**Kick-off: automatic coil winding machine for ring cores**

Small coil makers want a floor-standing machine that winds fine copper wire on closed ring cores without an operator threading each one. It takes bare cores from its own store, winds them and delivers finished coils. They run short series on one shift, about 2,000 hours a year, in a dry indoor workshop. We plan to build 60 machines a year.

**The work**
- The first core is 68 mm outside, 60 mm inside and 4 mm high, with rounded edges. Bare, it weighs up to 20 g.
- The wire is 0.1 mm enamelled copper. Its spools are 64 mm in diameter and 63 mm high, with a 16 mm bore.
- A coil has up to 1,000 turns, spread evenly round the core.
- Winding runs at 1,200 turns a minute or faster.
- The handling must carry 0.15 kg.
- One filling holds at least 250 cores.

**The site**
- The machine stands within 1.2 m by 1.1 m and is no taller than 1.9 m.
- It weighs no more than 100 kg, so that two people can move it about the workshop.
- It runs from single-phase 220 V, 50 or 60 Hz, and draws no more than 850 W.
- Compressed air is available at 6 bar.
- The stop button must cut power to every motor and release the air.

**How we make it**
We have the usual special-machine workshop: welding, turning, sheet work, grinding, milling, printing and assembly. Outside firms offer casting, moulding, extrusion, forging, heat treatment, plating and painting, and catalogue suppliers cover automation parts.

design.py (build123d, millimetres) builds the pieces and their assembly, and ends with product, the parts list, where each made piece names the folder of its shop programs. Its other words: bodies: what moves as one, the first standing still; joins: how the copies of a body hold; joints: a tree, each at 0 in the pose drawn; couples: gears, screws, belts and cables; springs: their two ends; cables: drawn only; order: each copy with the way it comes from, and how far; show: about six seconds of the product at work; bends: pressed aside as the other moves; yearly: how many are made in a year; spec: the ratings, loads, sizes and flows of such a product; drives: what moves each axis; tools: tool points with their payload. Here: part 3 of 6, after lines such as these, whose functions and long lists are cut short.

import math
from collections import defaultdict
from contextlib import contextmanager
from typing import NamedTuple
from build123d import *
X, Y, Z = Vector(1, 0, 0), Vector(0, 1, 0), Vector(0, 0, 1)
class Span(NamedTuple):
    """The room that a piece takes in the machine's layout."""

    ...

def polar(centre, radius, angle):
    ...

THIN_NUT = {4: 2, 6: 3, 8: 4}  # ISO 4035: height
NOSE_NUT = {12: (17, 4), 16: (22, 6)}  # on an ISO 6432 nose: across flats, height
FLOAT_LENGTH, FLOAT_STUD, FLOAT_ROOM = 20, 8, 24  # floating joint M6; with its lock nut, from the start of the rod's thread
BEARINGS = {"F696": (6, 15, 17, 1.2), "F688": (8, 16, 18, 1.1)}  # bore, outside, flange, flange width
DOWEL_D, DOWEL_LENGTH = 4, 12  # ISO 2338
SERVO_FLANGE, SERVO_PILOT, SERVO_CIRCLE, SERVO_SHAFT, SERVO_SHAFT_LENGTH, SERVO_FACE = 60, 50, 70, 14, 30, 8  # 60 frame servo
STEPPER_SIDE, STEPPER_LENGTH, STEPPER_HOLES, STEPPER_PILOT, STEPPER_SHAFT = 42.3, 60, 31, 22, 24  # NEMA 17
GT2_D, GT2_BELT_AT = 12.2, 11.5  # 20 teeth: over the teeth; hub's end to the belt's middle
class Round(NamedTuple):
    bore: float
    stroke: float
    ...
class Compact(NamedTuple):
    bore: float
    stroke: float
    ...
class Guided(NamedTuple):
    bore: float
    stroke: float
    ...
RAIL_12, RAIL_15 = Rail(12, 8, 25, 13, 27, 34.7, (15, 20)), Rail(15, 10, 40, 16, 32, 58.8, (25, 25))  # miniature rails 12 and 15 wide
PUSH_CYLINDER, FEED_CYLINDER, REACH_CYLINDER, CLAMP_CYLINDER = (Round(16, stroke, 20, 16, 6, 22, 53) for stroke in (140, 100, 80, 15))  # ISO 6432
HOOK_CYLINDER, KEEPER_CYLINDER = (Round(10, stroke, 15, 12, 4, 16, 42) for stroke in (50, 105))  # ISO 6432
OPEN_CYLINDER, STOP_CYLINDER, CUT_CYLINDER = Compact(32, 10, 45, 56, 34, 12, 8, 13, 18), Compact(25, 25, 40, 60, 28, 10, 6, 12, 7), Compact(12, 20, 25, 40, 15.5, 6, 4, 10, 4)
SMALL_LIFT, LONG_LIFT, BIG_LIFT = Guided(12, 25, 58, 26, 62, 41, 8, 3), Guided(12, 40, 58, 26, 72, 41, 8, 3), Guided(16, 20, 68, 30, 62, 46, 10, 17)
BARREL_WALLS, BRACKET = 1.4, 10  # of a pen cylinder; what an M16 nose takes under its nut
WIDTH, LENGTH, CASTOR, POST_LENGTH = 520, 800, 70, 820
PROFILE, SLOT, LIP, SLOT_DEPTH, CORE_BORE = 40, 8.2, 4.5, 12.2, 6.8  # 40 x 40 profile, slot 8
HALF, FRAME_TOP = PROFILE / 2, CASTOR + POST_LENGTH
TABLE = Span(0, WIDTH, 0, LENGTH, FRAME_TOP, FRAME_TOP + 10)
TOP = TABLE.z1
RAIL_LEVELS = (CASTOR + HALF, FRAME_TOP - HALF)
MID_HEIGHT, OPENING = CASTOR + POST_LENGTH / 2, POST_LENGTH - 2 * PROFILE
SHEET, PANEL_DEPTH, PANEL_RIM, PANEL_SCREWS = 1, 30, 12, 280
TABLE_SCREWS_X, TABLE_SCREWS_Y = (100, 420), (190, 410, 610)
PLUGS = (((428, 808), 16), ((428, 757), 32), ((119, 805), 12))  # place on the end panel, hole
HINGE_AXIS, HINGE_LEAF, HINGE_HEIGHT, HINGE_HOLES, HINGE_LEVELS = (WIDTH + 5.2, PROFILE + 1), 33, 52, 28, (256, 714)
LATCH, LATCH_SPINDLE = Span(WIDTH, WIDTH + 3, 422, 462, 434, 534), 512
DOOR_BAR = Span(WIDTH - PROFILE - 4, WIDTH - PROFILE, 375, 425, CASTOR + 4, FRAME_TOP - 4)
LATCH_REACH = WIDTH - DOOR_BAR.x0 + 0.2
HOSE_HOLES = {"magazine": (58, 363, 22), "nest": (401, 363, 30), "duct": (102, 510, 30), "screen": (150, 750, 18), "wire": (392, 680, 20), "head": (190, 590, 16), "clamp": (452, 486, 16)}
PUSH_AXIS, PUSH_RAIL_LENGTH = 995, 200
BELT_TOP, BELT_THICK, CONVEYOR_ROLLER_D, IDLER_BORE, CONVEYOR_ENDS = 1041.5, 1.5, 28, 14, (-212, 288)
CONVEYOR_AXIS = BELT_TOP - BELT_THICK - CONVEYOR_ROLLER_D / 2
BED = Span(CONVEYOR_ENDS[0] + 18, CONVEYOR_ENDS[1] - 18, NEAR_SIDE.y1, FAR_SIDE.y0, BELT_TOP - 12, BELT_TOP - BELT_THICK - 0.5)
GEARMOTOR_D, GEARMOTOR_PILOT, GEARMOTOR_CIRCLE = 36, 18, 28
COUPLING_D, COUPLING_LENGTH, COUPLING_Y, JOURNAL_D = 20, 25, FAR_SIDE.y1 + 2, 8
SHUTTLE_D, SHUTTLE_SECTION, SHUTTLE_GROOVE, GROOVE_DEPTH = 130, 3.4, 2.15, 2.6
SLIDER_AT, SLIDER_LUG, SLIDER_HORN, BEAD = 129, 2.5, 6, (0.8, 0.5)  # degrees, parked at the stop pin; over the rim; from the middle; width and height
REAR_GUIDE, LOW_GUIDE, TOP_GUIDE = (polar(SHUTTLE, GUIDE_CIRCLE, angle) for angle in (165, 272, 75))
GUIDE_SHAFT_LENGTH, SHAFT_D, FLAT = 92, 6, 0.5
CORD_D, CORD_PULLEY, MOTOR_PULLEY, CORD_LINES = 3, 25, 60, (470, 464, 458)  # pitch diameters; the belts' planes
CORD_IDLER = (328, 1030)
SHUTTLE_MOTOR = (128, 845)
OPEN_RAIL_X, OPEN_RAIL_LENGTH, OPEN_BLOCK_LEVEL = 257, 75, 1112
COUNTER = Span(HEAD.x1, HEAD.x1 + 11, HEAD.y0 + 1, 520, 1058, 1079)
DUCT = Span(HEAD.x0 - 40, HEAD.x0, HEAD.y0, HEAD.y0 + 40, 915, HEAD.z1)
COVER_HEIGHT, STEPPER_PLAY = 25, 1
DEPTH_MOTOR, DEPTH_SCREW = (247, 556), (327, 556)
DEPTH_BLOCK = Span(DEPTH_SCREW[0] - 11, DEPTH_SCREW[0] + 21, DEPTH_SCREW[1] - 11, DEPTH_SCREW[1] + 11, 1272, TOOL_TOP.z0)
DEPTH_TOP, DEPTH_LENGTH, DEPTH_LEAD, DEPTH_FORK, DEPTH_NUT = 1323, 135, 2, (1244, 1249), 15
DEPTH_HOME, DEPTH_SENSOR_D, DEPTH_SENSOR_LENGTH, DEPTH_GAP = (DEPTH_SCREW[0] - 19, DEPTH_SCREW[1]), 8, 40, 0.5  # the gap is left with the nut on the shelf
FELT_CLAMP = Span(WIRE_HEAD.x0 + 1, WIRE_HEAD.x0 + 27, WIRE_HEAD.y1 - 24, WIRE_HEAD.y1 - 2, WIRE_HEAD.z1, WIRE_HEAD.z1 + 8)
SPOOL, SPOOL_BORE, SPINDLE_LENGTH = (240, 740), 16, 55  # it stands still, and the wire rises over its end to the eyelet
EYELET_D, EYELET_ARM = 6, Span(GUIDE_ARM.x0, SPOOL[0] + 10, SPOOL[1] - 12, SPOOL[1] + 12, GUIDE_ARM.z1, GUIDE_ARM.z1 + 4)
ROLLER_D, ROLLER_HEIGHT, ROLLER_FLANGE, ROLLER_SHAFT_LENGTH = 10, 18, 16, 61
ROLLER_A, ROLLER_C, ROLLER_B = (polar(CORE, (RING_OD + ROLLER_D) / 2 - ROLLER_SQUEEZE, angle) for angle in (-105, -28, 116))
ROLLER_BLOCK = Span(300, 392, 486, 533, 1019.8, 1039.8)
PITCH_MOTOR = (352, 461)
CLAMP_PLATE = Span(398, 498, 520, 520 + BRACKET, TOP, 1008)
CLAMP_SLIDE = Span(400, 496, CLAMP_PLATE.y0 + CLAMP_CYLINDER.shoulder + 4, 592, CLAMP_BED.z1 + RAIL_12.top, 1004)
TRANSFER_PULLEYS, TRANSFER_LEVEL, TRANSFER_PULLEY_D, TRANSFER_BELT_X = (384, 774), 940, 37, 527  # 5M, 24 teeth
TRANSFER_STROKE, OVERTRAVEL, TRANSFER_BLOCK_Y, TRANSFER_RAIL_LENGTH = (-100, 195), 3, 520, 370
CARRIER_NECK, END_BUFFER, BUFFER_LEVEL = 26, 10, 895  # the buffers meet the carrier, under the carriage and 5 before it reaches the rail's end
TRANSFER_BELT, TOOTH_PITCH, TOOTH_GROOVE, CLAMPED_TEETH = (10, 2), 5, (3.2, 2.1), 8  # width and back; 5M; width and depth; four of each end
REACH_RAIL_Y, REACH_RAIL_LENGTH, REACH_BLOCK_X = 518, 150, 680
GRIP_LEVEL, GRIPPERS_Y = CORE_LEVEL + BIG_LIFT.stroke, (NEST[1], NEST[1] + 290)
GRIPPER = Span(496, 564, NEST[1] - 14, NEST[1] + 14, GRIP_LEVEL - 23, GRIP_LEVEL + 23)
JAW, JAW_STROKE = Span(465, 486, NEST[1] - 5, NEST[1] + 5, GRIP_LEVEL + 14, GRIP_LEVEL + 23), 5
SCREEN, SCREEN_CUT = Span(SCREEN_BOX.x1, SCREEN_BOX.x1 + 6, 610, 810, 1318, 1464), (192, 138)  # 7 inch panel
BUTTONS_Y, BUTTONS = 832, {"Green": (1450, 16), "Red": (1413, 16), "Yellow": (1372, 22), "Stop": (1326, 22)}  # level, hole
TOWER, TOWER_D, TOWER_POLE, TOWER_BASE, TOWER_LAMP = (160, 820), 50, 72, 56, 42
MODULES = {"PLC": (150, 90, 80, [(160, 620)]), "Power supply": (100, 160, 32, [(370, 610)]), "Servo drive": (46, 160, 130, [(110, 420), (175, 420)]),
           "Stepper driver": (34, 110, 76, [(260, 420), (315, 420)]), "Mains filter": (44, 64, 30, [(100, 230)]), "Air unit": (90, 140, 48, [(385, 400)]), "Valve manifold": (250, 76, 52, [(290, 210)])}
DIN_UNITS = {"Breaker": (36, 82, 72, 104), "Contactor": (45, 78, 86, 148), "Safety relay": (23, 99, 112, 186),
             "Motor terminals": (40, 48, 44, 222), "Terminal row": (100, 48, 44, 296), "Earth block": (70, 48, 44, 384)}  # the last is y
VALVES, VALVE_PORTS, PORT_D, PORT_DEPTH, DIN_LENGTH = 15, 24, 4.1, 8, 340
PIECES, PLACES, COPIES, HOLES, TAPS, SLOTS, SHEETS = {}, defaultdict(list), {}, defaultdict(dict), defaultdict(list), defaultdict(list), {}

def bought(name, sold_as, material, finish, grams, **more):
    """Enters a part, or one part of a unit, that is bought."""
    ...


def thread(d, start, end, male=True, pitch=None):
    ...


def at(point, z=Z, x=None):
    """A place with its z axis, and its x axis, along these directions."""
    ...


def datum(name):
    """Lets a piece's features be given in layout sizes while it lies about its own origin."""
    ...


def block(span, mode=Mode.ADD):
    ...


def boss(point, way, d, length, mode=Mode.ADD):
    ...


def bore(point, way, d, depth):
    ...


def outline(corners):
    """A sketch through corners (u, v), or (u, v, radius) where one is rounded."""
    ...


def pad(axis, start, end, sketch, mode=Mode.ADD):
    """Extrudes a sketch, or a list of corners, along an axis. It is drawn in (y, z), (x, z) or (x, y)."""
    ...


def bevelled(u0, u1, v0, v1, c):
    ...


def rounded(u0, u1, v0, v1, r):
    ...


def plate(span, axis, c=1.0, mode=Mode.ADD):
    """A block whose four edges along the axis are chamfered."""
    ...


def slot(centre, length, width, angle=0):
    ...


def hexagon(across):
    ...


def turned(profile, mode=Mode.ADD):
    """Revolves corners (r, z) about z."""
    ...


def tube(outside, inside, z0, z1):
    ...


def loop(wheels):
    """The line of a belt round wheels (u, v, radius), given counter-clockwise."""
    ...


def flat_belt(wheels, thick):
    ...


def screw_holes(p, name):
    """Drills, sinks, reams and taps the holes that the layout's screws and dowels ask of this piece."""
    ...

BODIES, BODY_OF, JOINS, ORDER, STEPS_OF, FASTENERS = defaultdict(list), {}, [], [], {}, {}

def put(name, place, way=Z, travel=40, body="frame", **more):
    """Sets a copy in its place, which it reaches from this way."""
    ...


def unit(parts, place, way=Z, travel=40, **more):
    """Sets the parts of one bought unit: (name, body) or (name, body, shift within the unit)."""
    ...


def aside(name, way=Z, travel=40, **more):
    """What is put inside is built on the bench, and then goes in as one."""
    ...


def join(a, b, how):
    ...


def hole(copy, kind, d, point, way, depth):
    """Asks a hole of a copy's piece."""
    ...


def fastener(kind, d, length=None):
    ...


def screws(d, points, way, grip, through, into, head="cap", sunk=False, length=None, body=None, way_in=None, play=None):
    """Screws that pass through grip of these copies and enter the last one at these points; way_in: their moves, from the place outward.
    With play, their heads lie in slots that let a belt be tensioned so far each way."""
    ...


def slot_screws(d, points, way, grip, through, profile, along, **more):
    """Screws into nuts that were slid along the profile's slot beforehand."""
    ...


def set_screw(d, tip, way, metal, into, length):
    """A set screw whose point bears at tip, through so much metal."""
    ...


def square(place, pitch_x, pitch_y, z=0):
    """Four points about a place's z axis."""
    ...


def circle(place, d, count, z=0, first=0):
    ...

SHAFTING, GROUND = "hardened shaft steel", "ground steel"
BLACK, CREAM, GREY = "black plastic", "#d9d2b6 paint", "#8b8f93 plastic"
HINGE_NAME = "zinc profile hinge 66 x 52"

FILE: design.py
def hinge_leaf(side, knuckles):
    lug = HINGE_AXIS[0] - WIDTH
    pad("X", -lug, -0.2, rounded(*sorted((side * 5.4, side * HINGE_LEAF)), -HINGE_HEIGHT / 2, HINGE_HEIGHT / 2, 2))
    for z0, z1 in knuckles:
        block(Span(-lug, -0.2, *sorted((0, side * 6)), z0, z1))
        boss((0, 0, z0), Z, 10, z1 - z0)


@bought("Frame leaf", HINGE_NAME, "zinc", "#a6a8a6 zinc", 55)
def make_frame_leaf():
    with BuildPart() as p:
        hinge_leaf(-1, [(-HINGE_HEIGHT / 2, -12.1), (12.1, HINGE_HEIGHT / 2)])
        boss((0, 0, -13), Z, 5, 26)
        screw_holes(p, "Frame leaf")
    return p.part


@bought("Door leaf", HINGE_NAME, "zinc", "#a6a8a6 zinc", 50)
def make_door_leaf():
    with BuildPart() as p:
        hinge_leaf(1, [(-12, 12)])
        bore((0, 0, -13), Z, 5.1, 26)
        screw_holes(p, "Door leaf")
    return p.part


LATCH_NAME = "flush cabinet latch 40 x 100 with push button, key and quarter-turn stop"


@bought("Latch body", LATCH_NAME, "zinc", "chrome", 120)
def make_latch_body():
    with BuildPart() as p, datum("Latch body"):
        pad("X", *LATCH[:2], rounded(*LATCH[2:], 4))
        pad("X", WIDTH - 14, WIDTH, rounded(LATCH.y0 + 5.2, LATCH.y1 - 5.2, LATCH.z0 + 11.2, LATCH.z1 - 11.2, 2))
        pad("X", WIDTH - 2, LATCH.x1, rounded(LATCH.y0 + 8, LATCH.y1 - 8, LATCH.z0 + 26, LATCH.z1 - 13, 2), Mode.SUBTRACT)
        boss((WIDTH - 2, LATCH.y, LATCH.z0 + 42), X, 14, 5)
        block(Span(LATCH.x1, LATCH.x1 + 1, LATCH.y - 9, LATCH.y + 9, LATCH.z0 + 13, LATCH.z0 + 22))
        bore((WIDTH - 14, LATCH.y, LATCH_SPINDLE), X, 10.1, 14)
        screw_holes(p, "Latch body")
    return p.part


@bought("Latch spindle", LATCH_NAME, "zinc", "chrome", 38)
def make_latch_spindle():
    with BuildPart() as p:
        turned([(0, -LATCH_REACH), (7, -LATCH_REACH), (7, -14.05), (5, -14.05), (5, -1.95), (8, -1.95), (8, 2), (0, 2)])
        block(Span(-7, 7, -1.5, 1.5, 2, 5))
        block(Span(-4, 4, -4, 4, -LATCH_REACH - 2.8, -LATCH_REACH))
        screw_holes(p, "Latch spindle")
    return p.part


@bought("Latch cam", "straight latch cam 46 x 18 x 3 with 8 mm square", "mild steel", "zinc steel", 16)
def make_latch_cam():
    with BuildPart() as p:
        pad("Z", -3, 0, slot((-14, 0), 46, 18))
        Box(8.1, 8.1, 8, mode=Mode.SUBTRACT)
    return p.part


@bought("Door catch", "magnetic door catch on a 39 mm stand-off, 30 N", "ABS", "white plastic", 20)
def make_door_catch():
    with BuildPart() as p:
        block(Span(-7, 7, -24, 24, 0, 4))
        block(Span(-7, 7, -12, 12, 4, WIDTH - SHEET - DOOR_BAR.x1))
        screw_holes(p, "Door catch")
    return p.part


@bought("Door switch", "inductive safety door switch 24 V, two channels, 4 mm, on a stand-off", "PBT", "yellow plastic", 40)
def make_door_switch():
    with BuildPart() as p:
        block(Span(-7, 7, -24, 24, 0, 4))
        block(Span(-7, 7, -12, 12, 4, WIDTH - SHEET - DOOR_BAR.x1 - 2))
        screw_holes(p, "Door switch")
    return p.part


for _, size in PLUGS:
    bought(f"Blanking plug {size} mm", f"rubber blanking plug for a {size} mm hole", "rubber", "black rubber", size / 8)


bought("Grommet", "rubber grommet for a 32 mm hole, bore 26", "rubber", "black rubber", 2)


def make_plug(d, bore=0):
    r = d / 2
    with BuildPart() as p:
        turned([(bore / 2, 1.2), (r - 1, 1.2), (r, 2), (r + 2.5, 1.6), (r + 3, 0), (r, 0), (r, -SHEET), (r + 0.7, -SHEET), (r - 0.5, -4), (bore / 2, -4)])
    return p.part


@bought("Gland", "nylon cable gland M16, 5 to 10 mm", "PA6", "white plastic", 7, threads=[thread(16, (0, 0, 0), (0, 0, -9))])
def make_gland():
    with BuildPart() as p:
        turned([(0, -9), (8, -9), (8, 20), (9, 20), (7, 25), (0, 25)])
        pad("Z", 0, 4, hexagon(20))
        pad("Z", 7, 20, hexagon(19))
        bore((0, 0, -9), Z, 10.4, 34)
    return p.part


LUG_THICK, LUG_REACH = 0.8, 16

@bought("Earth lug", "crimp ring lug M5 for 2.5 mm2, with serrated lock washer", "tinned copper", "zinc steel", 1.5)
def make_earth_lug():
    with BuildPart() as p:
        boss((0, 0, 0), Z, 10, LUG_THICK)
        block(Span(0, 9, -2, 2, 0, LUG_THICK))
        boss((8, 0, 2.5), X, 5, LUG_REACH - 8)
        bore((0, 0, 0), Z, 5.3, LUG_THICK)
    return p.part


@bought("Table bush", "snap-in cable bushing for a 30 mm hole in 10 mm plate, bore 26", "PA6", BLACK, 2)
def make_table_bush():
    with BuildPart() as p:
        turned([(13, 1), (14, 2), (17, 1.5), (17, 0), (15, 0), (15, -TABLE.dz), (15.5, -TABLE.dz), (14.5, -TABLE.dz - 3), (13, -TABLE.dz - 3)])
    return p.part


@bought("Table seal", "rubber cable seal for a 22 mm hole in 10 mm plate, shuts round four 4 mm lines, IP54", "rubber", "black rubber", 5)
def make_table_seal():
    r = HOSE_HOLES["magazine"][2] / 2
    with BuildPart() as p:
        turned([(5.5, 3), (r + 1, 2), (r + 2, 0), (r, 0), (r, -TABLE.dz), (r + 0.7, -TABLE.dz), (r - 0.5, -TABLE.dz - 3), (5.5, -TABLE.dz - 3)])
    return p.part


@bought("Mains plug", "moulded mains plug 250 V 10 A with earth", "PVC", BLACK, 35)
def make_mains_plug():
    with BuildPart() as p:
        pad("Z", -9, 9, [(0, -5, 2), (18, -7, 6), (30, -17, 4), (48, -17, 2), (48, 17, 2), (30, 17, 4), (18, 7, 6), (0, 5, 2)])
        for y, z in ((-7, -4), (7, -4), (0, 4)):
            block(Span(48, 66, y - 0.75, y + 0.75, z - 3, z + 3))
    return p.part


# ---- Controls
for name, sold_as, finish, grams in (
        ("PLC", "PLC 24 V, 32 inputs, 28 transistor outputs, 4 pulse axes", "#3a3d42 plastic", 550), ("Power supply", "switching supply 220 V to 24 V, 8.8 A", "zinc steel", 520),
        ("Servo drive", "servo drive 220 V 400 W, 8.5 A peak, with safe torque off", BLACK, 780), ("Stepper driver", "microstep driver 24 V, 2.8 A", BLACK, 200),
        ("Mains filter", "mains filter 250 V 10 A", "zinc steel", 140), ("Air unit", "filter regulator with shut-off, pressure switch and 24 V dump valve, 1 MPa", GREY, 450),
        ("Valve manifold", f"manifold of {VALVES} solenoid valves 5/2, 24 V 1 W each", "aluminium", 1150), ("Breaker", "residual-current circuit breaker C10, 30 mA type F, 2 poles, clips on 35 mm rail", "white plastic", 200),
        ("Contactor", "contactor 9 A, three poles and a mirror contact, coil 24 V, clips on 35 mm rail", "#3a3d42 plastic", 320), ("Safety relay", "safety relay 24 V, two channels, monitored reset, clips on 35 mm rail", "yellow plastic", 160),
        ("Motor terminals", "row of 5 terminals 2.5 mm2 and a relay terminal 6 A, coil 24 V, clips on 35 mm rail", "#d9662b plastic", 70),
        ("Terminal row", "row of 18 terminals 2.5 mm2, clips on 35 mm rail", GREY, 150), ("Earth block", "row of 12 earth terminals 2.5 mm2, clamps on 35 mm rail", "#9db52c plastic", 150)):
    bought(name, sold_as, "housed unit", finish, grams)


def terminal_count(width):
    return min(int(width / 5) - 2, 28)


def terminals(count, y, z, pitch=5):
    block(Span(-count * pitch / 2, count * pitch / 2, y - 5, y + 5, z, z + 6))
    for k in range(count):
        bore((pitch * (k - (count - 1) / 2), y, z + 4), Z, 3, 2)


def make_module(name):
    width, height, depth, _ = MODULES[name]
    with BuildPart() as p:
        block(Span(-width / 2, width / 2, -height / 2 - 12, height / 2 + 12, 0, 2))
        plate(Span(-width / 2, width / 2, -height / 2, height / 2, 2, depth), "Z", 2)
        if name == "Valve manifold":
            for k in range(1, VALVES):
                x = width * (k / VALVES - 0.5)
                block(Span(x - 0.5, x + 0.5, -height, height, 22, depth), Mode.SUBTRACT)
            with Locations((0, 0, depth)), GridLocations(width / VALVES, VALVE_PORTS, VALVES, 2):
                Hole(PORT_D / 2, PORT_DEPTH)
        elif name == "Air unit":
            boss((0, 25, depth), Z, 40, 14)
        else:
            for side in (-1, 1):
                terminals(terminal_count(width), side * (height / 2 - 10), depth)
        screw_holes(p, name)
    return p.part


@bought("Hat rail", "top-hat rail 35 x 7.5, 340 long", "galvanised steel", "zinc steel", 110)
def make_hat_rail():
    half = [(17.5, 7.5), (12.5, 7.5), (12.5, 1)], [(17.5, 6.5), (13.5, 6.5), (13.5, 0)]
    with BuildPart() as p:
        pad("X", -DIN_LENGTH / 2, DIN_LENGTH / 2, [*half[0], *[(-u, v) for u, v in half[0][::-1]], *[(-u, v) for u, v in half[1]], *half[1][::-1]])
        screw_holes(p, "Hat rail")
    return p.part


def make_din_unit(name):
    width, height, depth, _ = DIN_UNITS[name]
    half = [(17.5, 7.5), (17.5, 6.5), (16.7, 6.5), (17.5, 3), (height / 2, 3), (height / 2, 0.7 * depth), (height / 4, 0.7 * depth), (height / 4, depth)]
    with BuildPart() as p:
        pad("X", -width / 2, width / 2, [*half, *[(-u, v) for u, v in half[::-1]]])
    return p.part


# ---- Rails
RAILS = {"Push rail": (RAIL_12, PUSH_RAIL_LENGTH), "Short rail": (RAIL_12, OPEN_RAIL_LENGTH), "Reach rail": (RAIL_12, REACH_RAIL_LENGTH), "Transfer rail": (RAIL_15, TRANSFER_RAIL_LENGTH)}
for name, (size, length) in RAILS.items():
    bought(name, f"miniature ball rail {size.width} with carriage, cut to length", "bearing steel", GROUND, round(length * size.width**2 / 217))
for size, grams in ((RAIL_12, 34), (RAIL_15, 92)):
    bought(f"Carriage size {size.width}", f"miniature ball rail {size.width} with carriage, cut to length", "bearing steel", GROUND, grams)


def rail_section(size, play):
    w, h = size.width / 2 + play, size.height
    half = [(w, 0), (w, h - 3.5 - play), (w - 1, h - 3), (w - 1, h - 2), (w, h - 1.5 - play), (w, h + play)]
    return [*half, *[(-u, v) for u, v in half[::-1]]]


def rail_holes(name):
    size, length = RAILS[name]
    count = int((length - 10) // size.pitch) + 1
    return [size.pitch * (k - (count - 1) / 2) for k in range(count)]


def make_rail(name):
    size, length = RAILS[name]
    with BuildPart() as p:
        pad("X", -length / 2, length / 2, rail_section(size, 0))
        for x in rail_holes(name):
            bore((x, 0, 0), Z, 3.5, size.height)
            bore((x, 0, size.height - 4.5), Z, 6, 5)
    return p.part


def make_carriage(size):
    half = size.block_length / 2
    with BuildPart() as p:
        plate(Span(-half, half, -size.block_width / 2, size.block_width / 2, size.top - size.height - 2, size.top), "X", 0.5)
        pad("X", -half, half, rail_section(size, 0.03), Mode.SUBTRACT)
        screw_holes(p, f"Carriage size {size.width}")
    return p.part


# ---- Cylinders
CYLINDERS = {"Push": PUSH_CYLINDER, "Feed": FEED_CYLINDER, "Reach": REACH_CYLINDER, "Clamp": CLAMP_CYLINDER, "Hook": HOOK_CYLINDER, "Keeper": KEEPER_CYLINDER,
             "Opening": OPEN_CYLINDER, "Stop": STOP_CYLINDER, "Cutter": CUT_CYLINDER, "Small lift": SMALL_LIFT, "Long lift": LONG_LIFT, "Big lift": BIG_LIFT}


def push_force(c):
    return round(0.6 * math.pi * c.bore**2 / 4)  # N at 0.6 MPa


def pull_force(c):
    return round(0.6 * math.pi * (c.bore**2 - min(c.rod, 0.5 * c.bore) ** 2) / 4)


for name, c in CYLINDERS.items():
    sold_as = f"{ {Round: 'pen', Compact: 'short-stroke', Guided: 'three-rod guided'}[type(c)]} air cylinder, bore {c.bore}, stroke {c.stroke}, magnetic piston, {push_force(c)} N at 6 bar"
    if type(c) is Round:
        bought(f"{name} cylinder", sold_as, "stainless steel and aluminium", "#77706a stainless steel", round(c.bore * (3 + c.stroke / 40)), threads=[thread(c.nose, (0, 0, 0), (0, 0, c.nose))])
        bought(f"{name} piston rod", sold_as, "stainless steel", "chrome", round(c.rod**2 * (c.length + 30) / 160), threads=[thread(c.rod, (0, 0, c.shoulder), (0, 0, c.shoulder + c.nose))])
    elif type(c) is Compact:
        bought(f"{name} cylinder", sold_as, "aluminium", "#a8a596 anodised aluminium", round(c.side**2 * c.length / 560))
        bought(f"{name} piston rod", sold_as, "stainless steel", "chrome", round(c.rod**2 / 2.5), threads=[thread(c.thread, (0, 0, c.shoulder), (0, 0, c.shoulder + c.stud))])
    else:
        bought(f"{name} cylinder", sold_as, "aluminium", "#a8a7a2 anodised aluminium", round(c.width * c.thick * c.height / 520))
        bought(f"{name} piston rod", sold_as, "steel", "chrome", round(c.rod**2 * 1.6))


def ports(c):
    """Where a cylinder's two M5 ports open, on its +x side."""
    return [(c.cap / 2, 0, -5.5), (c.cap / 2, 0, 5.5 - c.length)] if type(c) is Round else [(c.side / 2, 0, -6), (c.side / 2, 0, 6 - c.length)] if type(c) is Compact else [(c.width / 2, 0, c.height - 12), (c.width / 2, 0, 14)]


def seam(axis, place, u0, u1, v0, v1, c):
    """The line where an end cap meets a body with chamfered edges."""
    pad(axis, place - 0.25, place + 0.25, outline(bevelled(u0 - 1, u1 + 1, v0 - 1, v1 + 1, c)) - outline(bevelled(u0 + 0.4, u1 - 0.4, v0 + 0.4, v1 - 0.4, c)), Mode.SUBTRACT)


def make_cylinder(name):
    c = CYLINDERS[name]
    with BuildPart() as p:
        if type(c) is Round:
            boss((0, 0, -c.length), Z, c.bore + BARREL_WALLS, c.length)
            for z in (-c.length, -11):
                pad("Z", z, z + 11, bevelled(-c.cap / 2, c.cap / 2, -c.cap / 2, c.cap / 2, c.cap / 6))
            boss((0, 0, 0), Z, c.nose, c.nose)
            bore((0, 0, 11 - c.length), Z, c.bore, c.length - 22)
            bore((0, 0, -11), Z, c.rod + 0.1, 30)
        elif type(c) is Compact:
            half = c.side / 2
            pad("Z", -c.length, 0, bevelled(-half, half, -half, half, c.side / 16))
            if c is OPEN_CYLINDER:
                for z in (-11.5, 11.5 - c.length):
                    seam("Z", z, -half, half, -half, half, c.side / 16)
            with PolarLocations(half, 3, 90, 270), GridLocations(0, 6, 1, 2):  # switch grooves
                Box(6, 3, 2 * c.length, mode=Mode.SUBTRACT)
            bore((0, 0, -c.length), Z, 0.7 * c.bore, 1.5)
            bore((0, 0, -18 - c.stroke), Z, c.bore, c.stroke + 8)
            bore((0, 0, -10), Z, c.rod + 0.1, 10)
        else:
            pad("Z", 0, c.height, bevelled(-c.width / 2, c.width / 2, -c.thick / 2, c.thick / 2, 3))
            for u, wide in ((0, 2), (-c.rods / 2 + 2, 1), (c.rods / 2 - 2, 1)):
                for side in (-1, 1):
                    block(Span(u - wide, u + wide, *sorted((side * (c.thick / 2 - 3), side * c.thick)), 0, c.height), Mode.SUBTRACT)
            bore((0, 0, 10), Z, c.bore, c.stroke + 8)
            bore((0, 0, 10), Z, c.bore / 2 + 0.1, c.height)
            for u in (-c.rods / 2, c.rods / 2):
                bore((u, 0, 2), Z, c.rod + 0.06, c.height)
        screw_holes(p, f"{name} cylinder")
    return p.part


def make_piston_rod(name):
    """Drawn fully in."""
    c = CYLINDERS[name]
    with BuildPart() as p:
        if type(c) is Round:
            boss((0, 0, 11 - c.length), Z, c.bore - 0.1, c.base - 22)
            boss((0, 0, 11 - c.length), Z, c.rod, c.length - 11 + c.shoulder + c.nose)
        elif type(c) is Compact:
            boss((0, 0, -18 - c.stroke), Z, c.bore - 0.1, 8)
            boss((0, 0, -18 - c.stroke), Z, c.rod, 18 + c.stroke + c.shoulder)
            boss((0, 0, c.shoulder), Z, c.thread, c.stud)
        else:
            plate(Span(1 - c.width / 2, c.width / 2 - 1, 2 - c.thick / 2, c.thick / 2 - 2, c.top - 8, c.top), "Z", 2)
            boss((0, 0, 10), Z, c.bore - 0.1, 8)
            boss((0, 0, 10), Z, c.bore / 2, c.top - 18)
            for u in (-c.rods / 2, c.rods / 2):
                boss((u, 0, 3), Z, c.rod, c.top - 11)
        if type(c) is not Guided and c.rod >= 6:
            across = c.rod - (1 if c.rod < 10 else 2)
            for side in (-1, 1):  # spanner flats
                block(Span(*sorted((side * across / 2, side * c.rod)), -c.rod, c.rod, c.shoulder - 4.5, c.shoulder - 0.5), Mode.SUBTRACT)
        screw_holes(p, f"{name} piston rod")
    return p.part


PINION_D = 5
GRIPPER_NAME, GRIP_FORCE = "parallel finger air cylinder, bore 20, stroke 10, with rack and pinion, 42 N at 6 bar", 42


@bought("Gripper body", GRIPPER_NAME, "aluminium", "#b0afa9 anodised aluminium", 180)
def make_gripper_body():
    g = GRIPPER
    with BuildPart() as p, datum("Gripper body"):
        plate(g, "X")
        seam("X", g.x1 - 10, *g[2:], 1)
        for side in (-1, 1):
            for z in (g.z - 8, g.z + 8):  # switch grooves
                block(Span(g.x0, g.x1 - 11, *sorted((g.y + side * (g.dy / 2 - 3), g.y + side * g.dy)), z - 1.5, z + 1.5), Mode.SUBTRACT)
            for x in (g.x0 + 7, g.x0 + 25):
                bore((x, g.y0, g.z + side * 16), Y, 5, g.dy)
        screw_holes(p, "Gripper body")
    return p.part


bought("Gripper pinion", GRIPPER_NAME, "steel", GROUND, 1.4)


@bought("Gripper guide", GRIPPER_NAME, "stainless steel", "#6b5a4c steel", 40)
def make_gripper_guide():
    g, reach = GRIPPER, JAW.z1 - GRIP_LEVEL
    with BuildPart() as p, datum("Gripper guide"):
        block(Span(JAW.x1, g.x0, g.y - 8, g.y + 8, g.z0 - 4, g.z1 + 4))
        block(Span(JAW.x1 + 2, g.x0 - 2, g.y - 5, g.y + 5, g.z - reach, g.z + reach), Mode.SUBTRACT)
        bore((JAW.x1 + 0.5, g.y, g.z), X, PINION_D + 0.06, 9)
        for side in (-1, 1):
            block(Span(JAW.x1, JAW.x1 + 2, g.y - 3, g.y + 3, *sorted((g.z + side * (reach - JAW.dz - JAW_STROKE), g.z + side * reach))), Mode.SUBTRACT)
    return p.part


@bought("Gripper jaw", GRIPPER_NAME, "stainless steel", "#6b5a4c steel", 20)
def make_gripper_jaw():
    j = JAW
    with BuildPart() as p, datum("Gripper jaw"):
        block(j.but(x1=j.x1 - 0.05))
        block(Span(j.x1 - 1, j.x1 + 3, j.y - 2.95, j.y + 2.95, j.z0, j.z1))
        block(Span(j.x1 + 2.05, GRIPPER.x0 - 2.05, j.y - 4.95, j.y + 4.95, j.z0, j.z1))
        block(Span(j.x1 + 2.05, GRIPPER.x0 - 2.05, j.y + PINION_D / 2 + 0.05, j.y + 4.95, GRIP_LEVEL - 2, j.z0))
        screw_holes(p, "Gripper jaw")
    return p.part


ELBOW_HEIGHT, ELBOW_REACH = 8, 18


@bought("Flow control", "elbow flow control M5 for 4 mm tube", "nickel-plated brass and PBT", "#b9b5a0 plastic", 8, threads=[thread(5, (0, 0, 0), (0, 0, -3))])
def make_flow_control():
    with BuildPart() as p:
        turned([(0, -3), (2.5, -3), (2.5, 0), (4.4, 0), (4.4, 14), (2, 14), (2, 17), (4, 17), (4, 21), (0, 21)])
        boss((0, 0, ELBOW_HEIGHT), X, 8, ELBOW_REACH)
        bore((ELBOW_REACH, 0, ELBOW_HEIGHT), -X, 4.1, 10)
    return p.part


@bought("Straight fitting", "push-in fitting M5 for 4 mm tube", "nickel-plated brass", "#b9b5a0 plastic", 4, threads=[thread(5, (0, 0, 0), (0, 0, -3))])
def make_straight_fitting():
    with BuildPart() as p:
        turned([(1, -3), (2.5, -3), (2.5, 0), (4.5, 0), (4.5, 13), (3.5, 13), (3.5, 15), (2.05, 15), (2.05, 4), (1, 4)])
    return p.part


@bought("Port plug", "blanking plug for a 4 mm push-in port, 1 MPa", "PBT", "white plastic", 0.5)
def make_port_plug():  # its stem fills the port, as the port's collet and seal are not drawn
    with BuildPart() as p:
        turned([(0, -PORT_DEPTH), (PORT_D / 2 - 0.5, -PORT_DEPTH), (PORT_D / 2, 0.5 - PORT_DEPTH), (PORT_D / 2, 4), (3, 4), (3, 14), (0, 14)])
    return p.part


@bought("Magnet switch", "clip-on magnet switch 24 V with lamp", "PA6", "#2f9a3c plastic", 0.4)
def make_magnet_switch():
    with BuildPart() as p:
        Box(3, 3, 22)
    return p.part


for size in (10, 16):
    bought(f"Barrel switch {size}", f"magnet switch 24 V with lamp, on a spring clip for a bore {size} pen cylinder", "PA6", "#2f9a3c plastic", 1.5, flexible=True)


def make_barrel_switch(size):
    r = (size + BARREL_WALLS) / 2
    with BuildPart() as p:
        tube(2 * r + 2, 2 * r, -4, 4)
        pad("Z", -4, 4, [(0, 0), polar((0, 0), 3 * r, 125), polar((0, 0), 3 * r, -125)], Mode.SUBTRACT)
        block(Span(r, r + 4, -2, 2, -11, 11))
    return p.part


@bought("Shock absorber", "hydraulic shock absorber M10 x 1, 5 mm stroke", "steel", "blackened steel", 26, threads=[thread(10, (0, 0, 0), (0, 0, 50))])
def make_shock_absorber():  # drawn pushed in, in one piece with its plunger
    with BuildPart() as p:
        turned([(0, 0), (5, 0), (5, 50), (1.5, 50), (1.5, 54), (4, 54), (4, 60), (0, 60)])
    return p.part


@bought("End buffer", "urethane buffer 14 x 10 with stud M4", "polyurethane", "#a8a23c plastic", 3, threads=[thread(4, (0, 0, 0), (0, 0, -7))])
def make_end_buffer():
    with BuildPart() as p:
        turned([(0, -7), (2, -7), (2, 0), (7, 0), (7, END_BUFFER, 2), (0, END_BUFFER)])
    return p.part


# ---- Motors, pulleys and belts
SERVOS = {"Shuttle": (400, 104, 1250, 1.27), "Transfer": (200, 78, 800, 0.64)}  # W, length, grams, N m
for name, (watts, _, grams, torque) in SERVOS.items():
    bought(f"{name} servo", sold_as := f"AC servo motor 60 frame, 220 V {watts} W, {torque} N m, 3000 rpm, with encoder", "aluminium and steel", "black paint", grams - 70)
    bought(f"{name} servo shaft", sold_as, "steel", GROUND, 70)


def make_servo(name):
    half, length = SERVO_FLANGE / 2, SERVOS[name][1]
    with BuildPart() as p:
        pad("Z", -length, 0, bevelled(-half, half, -half, half, 2))
        for u in (-1, 1):
            for v in (-1, 1):
                block(Span(*sorted((u * 20, u * half)), *sorted((v * 20, v * half)), -length, -SERVO_FACE), Mode.SUBTRACT)
        boss((0, 0, 0), Z, SERVO_PILOT, 3)
        block(Span(half, half + 12, -4, 16, -length + 16, -length + 36))  # power socket
        block(Span(half, half + 12, -19, -7, -length, -length + 20))  # encoder socket
        bore((0, 0, -30), Z, SERVO_SHAFT + 0.1, 33)
        screw_holes(p, f"{name} servo")
    return p.part


def make_motor_shaft(d, inside, length, flat):
    with BuildPart() as p:
        boss((0, 0, -inside), Z, d, inside + length)
        block(Span(d / 2 - FLAT, d, -d, d, length - flat, length), Mode.SUBTRACT)
    return p.part


STEPPER_NAME = "hybrid stepper 42 x 60, 1.8 deg, 2 A, 0.65 N m"
bought("Stepper shaft", STEPPER_NAME, "stainless steel", GROUND, 8)


@bought("Stepper caps", STEPPER_NAME, "die-cast aluminium", "aluminium", 70)
def make_stepper_caps():
    half = STEPPER_SIDE / 2
    with BuildPart() as p:
        for z0, z1 in ((-8, 0), (-STEPPER_LENGTH, 9 - STEPPER_LENGTH)):
            pad("Z", z0, z1, bevelled(-half, half, -half, half, 3))
        boss((0, 0, -STEPPER_LENGTH), Z, STEPPER_PILOT, STEPPER_LENGTH + 2)
        block(Span(half, half + 5, -8, 8, 1 - STEPPER_LENGTH, 8 - STEPPER_LENGTH))  # socket
        bore((0, 0, -30), Z, 5.1, 32)
        screw_holes(p, "Stepper caps")
    return p.part


@bought("Stepper stator", STEPPER_NAME, "laminated steel", "black paint", 390)
def make_stepper_stator():
    half = STEPPER_SIDE / 2
    with BuildPart() as p:
        pad("Z", 9 - STEPPER_LENGTH, -8, bevelled(-half, half, -half, half, 4.5))
        bore((0, 0, -STEPPER_LENGTH), Z, STEPPER_PILOT, STEPPER_LENGTH)
    return p.part


GEARMOTOR_NAME = "DC gear motor 36 mm, planetary, 24 V 15 W, 51:1, 90 rpm, 1.2 N m, ball-bearing output"
bought("Gearmotor shaft", GEARMOTOR_NAME, "steel", GROUND, 14)


@bought("Gearmotor", GEARMOTOR_NAME, "steel", "#3b3b3d steel", 350)
def make_gearmotor():
    r = GEARMOTOR_D / 2
    with BuildPart() as p:
        turned([(0, -92), (r - 1, -92), (r - 1, -36), (r, -36), (r, 0), (GEARMOTOR_PILOT / 2, 0), (GEARMOTOR_PILOT / 2, 2), (4.05, 2), (4.05, -15), (0, -15)])
        screw_holes(p, "Gearmotor")
    return p.part


@bought("Coupling", "jaw coupling 20 x 25 with urethane spider, bores 8, for M4 set screws, 5 N m", "aluminium", "aluminium", 16)
def make_coupling():  # drawn in one piece
    with BuildPart() as p:
        tube(COUPLING_D, JOURNAL_D, 0, COUPLING_LENGTH)
        for z in (COUPLING_LENGTH / 2 - 3.5, COUPLING_LENGTH / 2 + 2.5):
            turned(rounded(COUPLING_D / 2 - 1, COUPLING_D, z, z + 1, 0.2), Mode.SUBTRACT)
        screw_holes(p, "Coupling")
    return p.part


DEPTH_NAME = "lead screw Tr8 x 2, 135 long, one end turned to 6 with a flat, with brass flange nut"


@bought("Depth screw", DEPTH_NAME, "stainless steel", "#6d6f78 steel", 38)
def make_depth_screw():
    journal = DEPTH_TOP - DEPTH_BLOCK.z0 + BEARINGS["F696"][3]
    with BuildPart() as p:
        turned([(0, 0), (SHAFT_D / 2, 0), (SHAFT_D / 2, journal), (4, journal), (4, DEPTH_LENGTH - 1), (3, DEPTH_LENGTH), (0, DEPTH_LENGTH)])
        block(Span(SHAFT_D / 2 - FLAT, SHAFT_D, -SHAFT_D, SHAFT_D, 0, 23), Mode.SUBTRACT)
    return p.part


@bought("Depth nut", DEPTH_NAME, "brass", "brass", 12)
def make_depth_nut():
    with BuildPart() as p:
        turned([(4.03, 0), (11, 0), (11, -3.5), (5.1, -3.5), (5.1, -DEPTH_NUT), (4.03, -DEPTH_NUT)])
        screw_holes(p, "Depth nut")
    return p.part


def toothed(d, teeth, z0, z1, groove):
    boss((0, 0, z0), Z, d, z1 - z0)
    with Locations((0, 0, z0)), PolarLocations(d / 2, teeth):
        Box(1.3 * groove, groove, z1 - z0, align=(Align.CENTER, Align.CENTER, Align.MIN), mode=Mode.SUBTRACT)


for size in (5, 6):
    bought(f"Small pulley bore {size}", f"toothed pulley 2 mm pitch, 20 teeth, for a 6 mm belt, bore {size}", "aluminium", "aluminium", 6)


def make_small_pulley(d):
    with BuildPart() as p:
        toothed(GT2_D, 20, 8, 15, 1.1)
        boss((0, 0, 0), Z, 16, 8)
        boss((0, 0, 15), Z, 16, 1)
        bore((0, 0, 0), Z, d, 16)
        screw_holes(p, f"Small pulley bore {d}")
    return p.part


def transfer_wheel():
    toothed(TRANSFER_PULLEY_D, 24, -5.5, 5.5, 3)
    for z in (-7, 5.5):
        boss((0, 0, z), Z, TRANSFER_PULLEY_D + 7, 1.5)


@bought("Transfer pulley", "toothed pulley 5 mm pitch, 24 teeth, for a 10 mm belt, bore 14", "aluminium", "#34322f anodised aluminium", 45)
def make_transfer_pulley():
    with BuildPart() as p:
        transfer_wheel()
        boss((0, 0, -19), Z, 26, 12)
        bore((0, 0, -19), Z, SERVO_SHAFT, 26)
        screw_holes(p, "Transfer pulley")
    return p.part


IDLER_NAME = "toothed idler 5 mm pitch, 24 teeth, on two ball bearings, bore 8"


@bought("Transfer idler", IDLER_NAME, "aluminium", "#34322f anodised aluminium", 45)
def make_transfer_idler():
    with BuildPart() as p:
        transfer_wheel()
        bore((0, 0, -7), Z, 12.06, 14)
    return p.part


@bought("Transfer idler hub", IDLER_NAME, "bearing steel", "steel", 8)
def make_transfer_idler_hub():
    with BuildPart() as p:
        turned([(4.05, -8), (7, -8), (7, -7.3), (6, -7.3), (6, 7.3), (7, 7.3), (7, 8), (4.05, 8)])
    return p.part


def make_flat_belt(name):
    axis, middle, width, wheels, thick = FLAT_BELTS[name]
    with BuildPart() as p, datum(name):
        pad(axis, middle - width / 2, middle + width / 2, flat_belt(wheels, thick))
    return p.part


def make_round_belt(name, y, wheels):
    with BuildPart() as p, datum(name):
        path = Plane.XZ.offset(-y) * loop(wheels)
        add(Solid.sweep(Face(Wire.make_circle(CORD_D / 2, Plane(path @ 0, z_dir=path % 0))), path))
    return p.part


PITCH_BELT_LEVEL, DEPTH_BELT_LEVEL = ROLLER_BLOCK.z0 - BEARINGS["F696"][3] - 0.5 - GT2_BELT_AT, DEPTH_TOP - 16 + GT2_BELT_AT
FLAT_BELTS = {
    "Conveyor belt": ("Y", BED.y, BED.dy - 6, [(x, CONVEYOR_AXIS, CONVEYOR_ROLLER_D / 2) for x in CONVEYOR_ENDS], BELT_THICK),
    "Transfer belt": ("X", TRANSFER_BELT_X, TRANSFER_BELT[0], [(y, TRANSFER_LEVEL, TRANSFER_PULLEY_D / 2) for y in TRANSFER_PULLEYS], TRANSFER_BELT[1]),
    "Pitch belt": ("Z", PITCH_BELT_LEVEL, 6, [(*c, GT2_D / 2) for c in (PITCH_MOTOR, ROLLER_C, ROLLER_A)], 0.8),
    "Depth belt": ("Z", DEPTH_BELT_LEVEL, 6, [(*c, GT2_D / 2) for c in (DEPTH_MOTOR, DEPTH_SCREW)], 0.8)}  # toothed belts are drawn plain
MOTOR_CORD = [(*SHUTTLE_MOTOR, MOTOR_PULLEY / 2), (*REAR_GUIDE, CORD_PULLEY / 2)]
HEAD_CORD = [(*c, CORD_PULLEY / 2) for c in (REAR_GUIDE, LOW_GUIDE, CORD_IDLER)]
bought("Conveyor belt", "endless PVC conveyor belt 172 x 1090 x 1.5", "PVC", "#4f7a5a rubber", 320, flexible=True)
bought("Transfer belt", "toothed belt 5 mm pitch, 10 wide, cut 900 long", "rubber", "black rubber", 35, flexible=True)  # it is threaded in, and its ends meet in the clamp; drawn closed
bought("Pitch belt", "toothed belt 2 mm pitch, 6 wide, 208 long", "rubber", "black rubber", 2, flexible=True)
bought("Depth belt", "toothed belt 2 mm pitch, 6 wide, 200 long", "rubber", "black rubber", 2, flexible=True)
bought("Motor belt", "welded polyurethane round belt 3 mm, 580 long", "polyurethane rubber", "#2f6b2a rubber", 5, flexible=True)
bought("Head belt", "welded polyurethane round belt 3 mm, 295 long", "polyurethane rubber", "#2f6b2a rubber", 3, flexible=True)


# ---- Head fittings and sensors
@bought("Core roller", "urethane core roller 10 x 18 with flange and lead-in, bore 6", "polyurethane rubber", "#c9a21c rubber", 2)
def make_core_roller():
    r = ROLLER_D / 2
    with BuildPart() as p:
        turned([(3, 0), (4.3, 0), (4.3, 1), (ROLLER_FLANGE / 2, 1), (ROLLER_FLANGE / 2, 4), (r, 4), (r, ROLLER_HEIGHT), (r - 1.5, 4 + ROLLER_HEIGHT), (3, 4 + ROLLER_HEIGHT)])
    return p.part


@bought("Slider", "clip-on side slider with wire horn and stop lug for a 5 inch shuttle, drag 0.25 N", "PA6", "white plastic", 0.1, flexible=True)
def make_slider():
    r, half = SHUTTLE_D / 2, SHUTTLE_SECTION / 2
    lip, over, foot, back = r - BEAD[0] - 0.04, half + BEAD[1] + 0.04, r - 1.6, r + 0.55
    corners = [(foot, half), (lip, half), (lip, over), (r + 0.04, over), (r + 0.04, -half), (foot, -half), (foot, -SLIDER_HORN), (foot + 1, -SLIDER_HORN), (foot + 1, -half - 0.5), (back, -half - 0.5),
               (back, -0.7), (r + SLIDER_LUG, -0.7), (r + SLIDER_LUG, 0.7), (back, 0.7), (back, over + 0.5), (foot, over + 0.5)]
    with BuildPart() as p:
        revolve(Plane.XZ * outline(corners), Axis.Z, 12)
    return p.part


@bought("Turn counter", "red-light reflex sensor 24 V, 10 kHz", "PC", "#e8173c plastic", 12)
def make_turn_counter():
    with BuildPart() as p, datum("Turn counter"):
        plate(COUNTER, "X", 3)
        screw_holes(p, "Turn counter")
    return p.part


@bought("Mark sensor", "focused reflex sensor 24 V, spot 0.2 mm at 11 mm", "PC", BLACK, 10)
def make_mark_sensor():
    """One finds the shuttle's joint, the other the slider's lug, so that the ring is stopped with the slider clear of the stop pin"""
    with BuildPart() as p:
        plate(Span(-6, 6, -14, 14, 0, 22), "Z")
        screw_holes(p, "Mark sensor")
    return p.part


@bought("Ring sensor", "one head of a through-beam photoelectric sensor M6 x 0.75, 24 V", "brass", "chrome", 5, threads=[thread(6, (0, 0, 0), (0, 0, -10), pitch=0.75)])
def make_ring_sensor():
    with BuildPart() as p:
        pad("Z", 0, 4, hexagon(10))
        turned([(0, -10), (3, -10), (3, 9), (0, 9)])
    return p.part


@bought("Home sensor", "inductive home sensor 24 V, 4 mm", "PBT", "#1c2a6b plastic", 10)
def make_home_sensor():
    with BuildPart() as p:
        plate(Span(-15, 15, -7, 7, 0, 7), "Z")
        screw_holes(p, "Home sensor")
    return p.part


@bought("Depth sensor", "inductive proximity sensor M8 x 1, 24 V, range 4 mm", "brass", "chrome", 12, threads=[thread(DEPTH_SENSOR_D, (0, 0, -4), (0, 0, -DEPTH_SENSOR_LENGTH), pitch=1)])
def make_depth_sensor():
    r = DEPTH_SENSOR_D / 2
    with BuildPart() as p:
        turned([(0, -DEPTH_SENSOR_LENGTH), (r, -DEPTH_SENSOR_LENGTH), (r, -4), (r - 0.7, -4), (r - 0.7, 0), (0, 0)])
    return p.part


@bought("Micrometer", "micrometer head 13 mm with lock, stem 9.5", "steel", "chrome", 45)
def make_micrometer():
    reach = CLAMP_SLIDE.y0 - CLAMP_PLATE.y0 - 1  # it stops the slide only when there is no core
    with BuildPart() as p:
        turned([(0, -50), (7, -50), (8, -49), (8, -30), (7, -28), (7, -14), (6, -12), (6, 0), (4.75, 0), (4.75, 12), (2.5, 12), (2.5, reach), (0, reach)])
    return p.part


@bought("Felt pad", "felt pad 26 x 22 x 4", "felt", "#c7bf7a felt", 0.6)
def make_felt_pad():
    with BuildPart() as p:
        Box(FELT_CLAMP.dx, FELT_CLAMP.dy, FELT_CLAMP.dz / 2)
        screw_holes(p, "Felt pad")
    return p.part


@bought("Wire spool", "spool of 0.1 mm enamelled copper wire", "copper", "copper", 300, prop=True)
def make_wire_spool():
    with BuildPart() as p:
        turned([(SPOOL_BORE / 2, 0), (32, 0), (32, 6), (22, 6), (22, 57), (32, 57, 2.5), (32, 63, 2.5), (SPOOL_BORE / 2, 63)])
    return p.part

@bought("Eyelet", "flanged ceramic wire eyelet 6 x 6, bore 2", "ceramic", "#e3b7b0 plastic", 0.6)
def make_eyelet():
    r = EYELET_D / 2
    with BuildPart() as p:
        turned([(1, -4.5, 1.2), (r, -4.5), (r, 0), (r + 1, 0), (r + 1, 1.5, 0.6), (1, 1.5, 1.2)])
    return p.part


DUCT_NAME = "slotted wiring duct 40 x 40 with snap-on cover"


@bought("Duct", DUCT_NAME, "PVC", "#565b60 plastic", 70)
def make_duct():
    d = DUCT
    with BuildPart() as p, datum("Duct"):
        block(d.but(x0=d.x0 + 1.5))
        block(Span(d.x0, d.x1 - 2, d.y0 + 1.5, d.y1 - 1.5, d.z0, d.z1), Mode.SUBTRACT)
        for k in range(18):
            pad("Y", d.y0, d.y1, slot((d.x - 1, d.z1 - 13 - 15 * k), 26, 6), Mode.SUBTRACT)
        screw_holes(p, "Duct")
    return p.part


@bought("Duct cover", DUCT_NAME, "PVC", "#565b60 plastic", 40)
def make_duct_cover():
    d = DUCT
    with BuildPart() as p, datum("Duct cover"):
        block(Span(d.x0, d.x0 + 7, d.y0 - 1.5, d.y1 + 1.5, d.z0, d.z1 + 42))
        block(Span(d.x0 + 1.5, d.x1, d.y0, d.y1, d.z0, d.z1 + 42), Mode.SUBTRACT)
    return p.part


# ---- Screen, buttons and tower
SCREEN_NAME = "touch screen 7 inch, 24 V 6 W"
SCREEN_CLIPS = [at((SCREEN.x0 - SHEET, SCREEN.y + u * 70, SCREEN.z + v * (SCREEN_CUT[1] / 2 - 1)), Z * v, X) for u in (-1, 1) for v in (-1, 1)]


@bought("Screen case", SCREEN_NAME, "ABS", BLACK, 380)
def make_screen_case():
    s, (wide, high) = SCREEN, SCREEN_CUT
    with BuildPart() as p, datum("Screen case"):
        pad("X", s.x0, s.x1 - 0.5, rounded(*s[2:], 3))
        pad("X", s.x0 - 30, s.x0, rounded(s.y - wide / 2 + 0.5, s.y + wide / 2 - 0.5, s.z - high / 2 + 0.5, s.z + high / 2 - 0.5, 1))
        for place in SCREEN_CLIPS:
            with Locations(place * Pos(-12, 0, 0)):
                Box(4, 14, 6, mode=Mode.SUBTRACT)
    return p.part


@bought("Screen bezel", SCREEN_NAME, "PET", "#b9a9ab plastic", 10)
def make_screen_bezel():
    s = SCREEN
    with BuildPart() as p, datum("Screen bezel"):
        pad("X", s.x1 - 0.5, s.x1, rounded(*s[2:], 3))
        block(Span(s.x0, s.x1, s.y - 78, s.y + 78, s.z - 45, s.z + 49), Mode.SUBTRACT)
    return p.part


@bought("Screen glass", SCREEN_NAME, "glass", "#e6d9d2 plastic", 60)
def make_screen_glass():
    with BuildPart() as p:
        Box(0.5, 156, 94)
    return p.part


@bought("Screen clip", "panel clip with pressure screw for the touch screen", "PA6", BLACK, 1.5)
def make_screen_clip():
    with BuildPart() as p:
        pad("Y", -7, 7, [(0, 1), (0, 7), (-14, 7), (-14, -3), (-10, -3), (-10, 1)])
    return p.part


for colour, finish in (("Green", "#1d8a3a plastic"), ("Red", "#c0281e plastic"), ("Yellow", "#d8931c plastic")):
    size = BUTTONS[colour][1]
    bought(f"{colour} button", f"{size} mm push button 24 V, {colour.lower()}", "PC", finish, size**2 // 22, threads=[thread(size, (0, 0, 0), (0, 0, -12))])


def make_button(colour):
    r = BUTTONS[colour][1] / 2
    with BuildPart() as p:
        turned([(0, -30), (r - 2, -30), (r - 2, -12), (r, -12), (r, 0), (r + 2, 0), (r + 2, 5), (r, 6), (r, 9, 2), (0, 9)])
    return p.part


@bought("Stop button", "22 mm latching emergency stop, two breaking contacts, 24 V", "PA6", "#c0281e plastic", 35, threads=[thread(22, (0, 0, 0), (0, 0, -12))])
def make_stop_button():
    with BuildPart() as p:
        turned([(0, -30), (9, -30), (9, -12), (11, -12), (11, 0), (14, 0), (14, 8), (9, 8), (9, 14), (15, 14), (15, 22, 4), (0, 22)])
    return p.part


TOWER_NAME = "signal tower 50 mm, red and green, 24 V 3 W, with buzzer"
for name, finish, grams in (("Tower red lamp", "#c8150f plastic", 25), ("Tower green lamp", "#11661c plastic", 25)):
    bought(name, TOWER_NAME, "PC", finish, grams)


@bought("Tower pole", TOWER_NAME, "aluminium", "chrome", 25, threads=[thread(14, (0, 0, -1), (0, 0, -11))])
def make_tower_pole():
    with BuildPart() as p:
        turned([(4, -11), (7, -11), (7, 0), (11, 0), (11, 2), (7.5, 2), (7.5, TOWER_POLE - 10), (4, TOWER_POLE - 10)])
    return p.part


@bought("Tower body", TOWER_NAME, "ABS", "#b4b6c0 plastic", 110)
def make_tower_body():
    r, foot, lamps = TOWER_D / 2, TOWER_POLE + 6, TOWER_POLE + 6 + TOWER_BASE
    with BuildPart() as p:
        turned([(0, TOWER_POLE - 10), (8.5, TOWER_POLE - 10), (8.5, foot - 4), (13, foot), (r, foot, 3), (r, lamps + 2 * TOWER_LAMP + 9, 4), (0, lamps + 2 * TOWER_LAMP + 9)])
        for z in (lamps, lamps + TOWER_LAMP + 2):
            turned([(r - 2, z), (r + 1, z), (r + 1, z + TOWER_LAMP - 1), (r - 2, z + TOWER_LAMP - 1)], Mode.SUBTRACT)
    return p.part


# ================================================================ Layout, in the order of assembly
# Set screws, rod ends, the clamp spring's screw, the pressure knob's nut and all screws in moving parts are set with medium threadlocker, which is not drawn
class Socket(NamedTuple):
    """Where a tube or lead leaves a part, and which way."""

    body: str
    point: Vector
    way: Vector


AIR = {}  # for each cylinder, the sockets of its two tubes


def elbow(copy, point, way, toward):
    hole(copy, "tapped", 5, point, -way, 3.5)
    put("Flow control", at(point, way, toward), way, 5, BODY_OF[copy])
    return Socket(BODY_OF[copy], point + way * ELBOW_HEIGHT + toward * ELBOW_REACH, toward)


def cylinder(name, place, fixed, moving, out=0, way=Z, travel=40):
    return unit([(f"{name} cylinder", fixed), (f"{name} piston rod", moving, Pos(0, 0, out))], place, way, travel)


def plumb(job, name, copy, toward):
    AIR[job] = [elbow(copy, (COPIES[copy] * Pos(port)).position, Plane(COPIES[copy]).x_dir, toward.normalized()) for port in ports(CYLINDERS[name])]


def pen_cylinder(name, shoulder, way, side, bracket, moving, out=0):
    """A pen cylinder: its nose goes through a plain hole, is turned until the ports face this side, and is held by its nut."""
    c, place = CYLINDERS[name], at(shoulder, way, side)
    grip = c.nose - NOSE_NUT[c.nose][1]
    hole(bracket, "plain", c.nose, Vector(shoulder), way, grip)
    parts = cylinder(name, place, BODY_OF[bracket], moving, out, -way, c.shoulder + c.nose + out + 2)
    put(f"Nose nut M{c.nose}", place * Pos(0, 0, grip), way, c.shoulder + c.nose + out - grip + 2, BODY_OF[bracket])
    return parts


def rod_thread(name, rod):
    """Where a piston rod's thread starts, its size and its length."""
    c = CYLINDERS[name]
    return (COPIES[rod] * Pos(0, 0, c.shoulder), *((c.rod, c.nose) if type(c) is Round else (c.thread, c.stud)))


def lock_nut(name, rod, setting):
    """A thin nut whose outer face stands so far along the rod's thread."""
    start, size, length = rod_thread(name, rod)
    put(fastener("thin", size), start * Pos(0, 0, setting - THIN_NUT[size]), Plane(start).z_dir, length - setting + THIN_NUT[size] + 2, BODY_OF[rod])
    return start * Pos(0, 0, setting)


def rod_end(name, rod, into, setting=0):
    start, size, length = rod_thread(name, rod)
    hole(into, "tapped", size, (start * Pos(0, 0, setting)).position, Plane(start).z_dir, length - setting + 1)


def floating_joint(name, rod):
    """Lets the rod and the rail that it drives along be out of line. Gives the hole that its stud asks of the slide."""
    face = lock_nut(name, rod, FLOAT_ROOM - FLOAT_LENGTH)
    put("Floating joint", face, Plane(face).z_dir, 14, BODY_OF[rod])
    return "tapped", 6, (face * Pos(0, 0, FLOAT_LENGTH)).position, Plane(face).z_dir, FLOAT_STUD + 1


def compact_screws(name, d, copy, bracket, length, sink):
    c, place = CYLINDERS[name], COPIES[copy]
    screws(d, square(place, c.holes, c.holes), Plane(place).z_dir, c.length - sink, [copy], bracket, sunk=True, length=length)


def lift_screws(name, copy, way, stand):
    c, place = CYLINDERS[name], COPIES[copy]
    points = [(place * Pos(u * (c.rods / 4 + 1.5), 0, z)).position + way * c.thick / 2 for u in (-1, 1) for z in (c.height - 9, c.height - 33)]
    screws(4, points, way, c.thick - 4.5, [copy], stand, sunk=True, length=c.thick + 4 if c.thick == 26 else 35)


def bare_rail(name, place, into):
    """A rail with a screw in every hole."""
    frame = Plane(place)
    put(name, place, frame.z_dir, 15, BODY_OF[into])
    screws(3, [frame.origin + frame.x_dir * x for x in rail_holes(name)], -frame.z_dir, RAILS[name][0].height - 4.5, [], into)


def rail(name, place, into, moving, shift, way):
    """A rail, and its carriage, which slides on from this way."""
    size, length = RAILS[name]
    bare_rail(name, place, into)
    return put(f"Carriage size {size.width}", place * Pos(shift, 0, 0), way, length / 2 - shift * way.dot(Plane(place).x_dir) + size.block_length / 2 + 1, moving)


def carriage_screws(carriage, size, grip, through, sunk=True):
    screws(3, square(COPIES[carriage], *size.holes, size.top), -Plane(COPIES[carriage]).z_dir, grip - 3, through, carriage, sunk=sunk, length=grip)


def bearing(kind, point, way, seat, outer_body, inner_body, travel=6, come=None):
    outer, inner = unit([(f"{kind} outer ring", outer_body), (f"{kind} inner ring", inner_body)], at(point, way), come or way, travel)
    join(outer, seat, "press")
    return inner


def hub(name, point, way, flat, body, d, screw_at, metal, length, size=3, travel=20, come=None):
    """A wheel or collar whose set screw bears on the shaft's flat."""
    copy = put(name, at(point, way, flat), come or way, travel, body)
    set_screw(size, Vector(point) + way * screw_at + flat * (d / 2 - FLAT), -flat, metal + FLAT, copy, length)
    return copy


def stepper(point, side, plate_copy, grip, body, along):
    place = at(point, Z, side)
    caps, *_ = unit([("Stepper caps", "frame"), ("Stepper stator", "frame"), ("Stepper shaft", body)], place, -Z, 26)
    screws(3, square(place, STEPPER_HOLES, STEPPER_HOLES), -Z, grip, [plate_copy], caps, length=grip + 4, play=along * STEPPER_PLAY)


def servo_screws(motor, into):
    screws(5, circle(COPIES[motor], SERVO_CIRCLE, 4, first=45), Plane(COPIES[motor]).z_dir, SERVO_FACE, [motor], into, length=16)


def from_below(d, points, into):
    screws(d, [(x, y, TOP) for x, y in points], Z, TABLE.dz, [table], into, length=20)


def switch(cylinder, spot, way, along=Z):
    """A magnet switch in the cylinder's groove; gives the socket of its lead."""
    place = COPIES[cylinder] * at(spot, along)
    join(put("Magnet switch", place, way, 6, BODY_OF[cylinder]), cylinder, "clamp")
    return Socket(BODY_OF[cylinder], (place * Pos(0, 0, -11)).position, -Plane(place).z_dir)


def barrel_switch(name, cylinder, end, side):
    """A magnet switch on a pen cylinder's barrel, at its "nose" or "tail"; gives the socket of its lead."""
    c, frame = CYLINDERS[name], Plane(COPIES[cylinder])
    place = at(frame.origin - frame.z_dir * (24 if end == "nose" else c.length - 24), frame.z_dir, side)
    join(put(f"Barrel switch {c.bore}", place, side, c.bore, BODY_OF[cylinder]), cylinder, "clamp")
    return Socket(BODY_OF[cylinder], (place * Pos((c.bore + BARREL_WALLS) / 2 + 4, 0, -8)).position, side)


def panel(name, centre, inward, ends):
    """A fixed panel, screwed from inside to the posts at its ends; the first upper screw carries its earth lug."""
    copy = put(name, at((*centre, MID_HEIGHT), inward, Z.cross(inward)), -inward, PANEL_DEPTH + 2)
    for end, other in (ends, ends[::-1]):
        way = (Vector(end) - Vector(other)).normalized()
        way_in = [way * (-30 if inward == X else (Vector(WIDTH / 2, 0) - Vector(end)).dot(way)), inward * 200]
        for k in (-1, 1):
            point, grip = Vector(*end, MID_HEIGHT + k * PANEL_SCREWS) - way * HALF, SHEET
            if k > 0 and name not in lugs:
                lugs[name], grip = put("Earth lug", at(point - way * SHEET, -way, -Z), None, path=[list(move) for move in way_in]), SHEET + LUG_THICK
            hole(copy, "plain", 5, point - way * SHEET, way, SHEET)
            slot_screws(5, [point], way, grip, [], posts[end], Z, head="button", way_in=way_in)
    return copy


FLANGE = BEARINGS["F696"][3]
ONTO_DOWELS = [0, 0, DOWEL_LENGTH / 2 + 3]

# ---- Frame
posts, rails, lugs, leads = {}, {}, {}, {}
for x in (HALF, WIDTH - HALF):
    for y in (HALF, LENGTH - HALF):
        with aside(f"post at {x:.0f}, {y:.0f}", Z if posts else None):
            posts[x, y] = put("Post", Pos(x, y, CASTOR), None)
for z in RAIL_LEVELS:
    for name, key, start, way, length in [*(("End rail", y, (PROFILE, y, z), X, WIDTH) for y in (HALF, LENGTH - HALF)), *(("Side rail", x, (x, PROFILE, z), Y, LENGTH) for x in (HALF, WIDTH - HALF))]:
        with aside(f"{name.lower()} at {key:.0f}, {z:.0f}", Z if z > MID_HEIGHT else -Z, PROFILE + 2):
            rails[name, key, z] = put(name, at(start, way), None)
            for end, inward in ((Vector(start), way), (Vector(start) + way * (length - 2 * PROFILE), -way)):
                screws(8, [end], inward, LIP, [], rails[name, key, z], "button", length=20)
low, high = RAIL_LEVELS
for ((x, y), post), turn in zip(posts.items(), (25, 0, 5, -15)):
    hole(post, "tapped", 8, Vector(x, y, CASTOR), Z, 14)
    unit([("Castor frame", "frame"), ("Castor foot", "frame"), ("Castor wheel", "frame", at((36, 0, 23), Y))], Pos(x, y, 0) * Rot(0, 0, turn), -Z, 14)
table = put("Table", TABLE)
for name in ("nest", "duct"):
    join(put("Table bush", Pos(*HOSE_HOLES[name][:2], TOP), Z, 15), table, "snap")
join(put("Table seal", Pos(*HOSE_HOLES["magazine"][:2], TOP), Z, 15), table, "snap")  # the one hole that lies over the controls
for y in (HALF, LENGTH - HALF):
    slot_screws(6, [(x, y, FRAME_TOP) for x in TABLE_SCREWS_X], -Z, 3.5, [table], rails["End rail", y, high], X, sunk=True)
for x in (HALF, WIDTH - HALF):
    slot_screws(6, [(x, y, FRAME_TOP) for y in TABLE_SCREWS_Y], -Z, 3.5, [table], rails["Side rail", x, high], Y, sunk=True)
panel("Back panel", (0, LENGTH / 2), X, [(HALF, HALF), (HALF, LENGTH - HALF)])
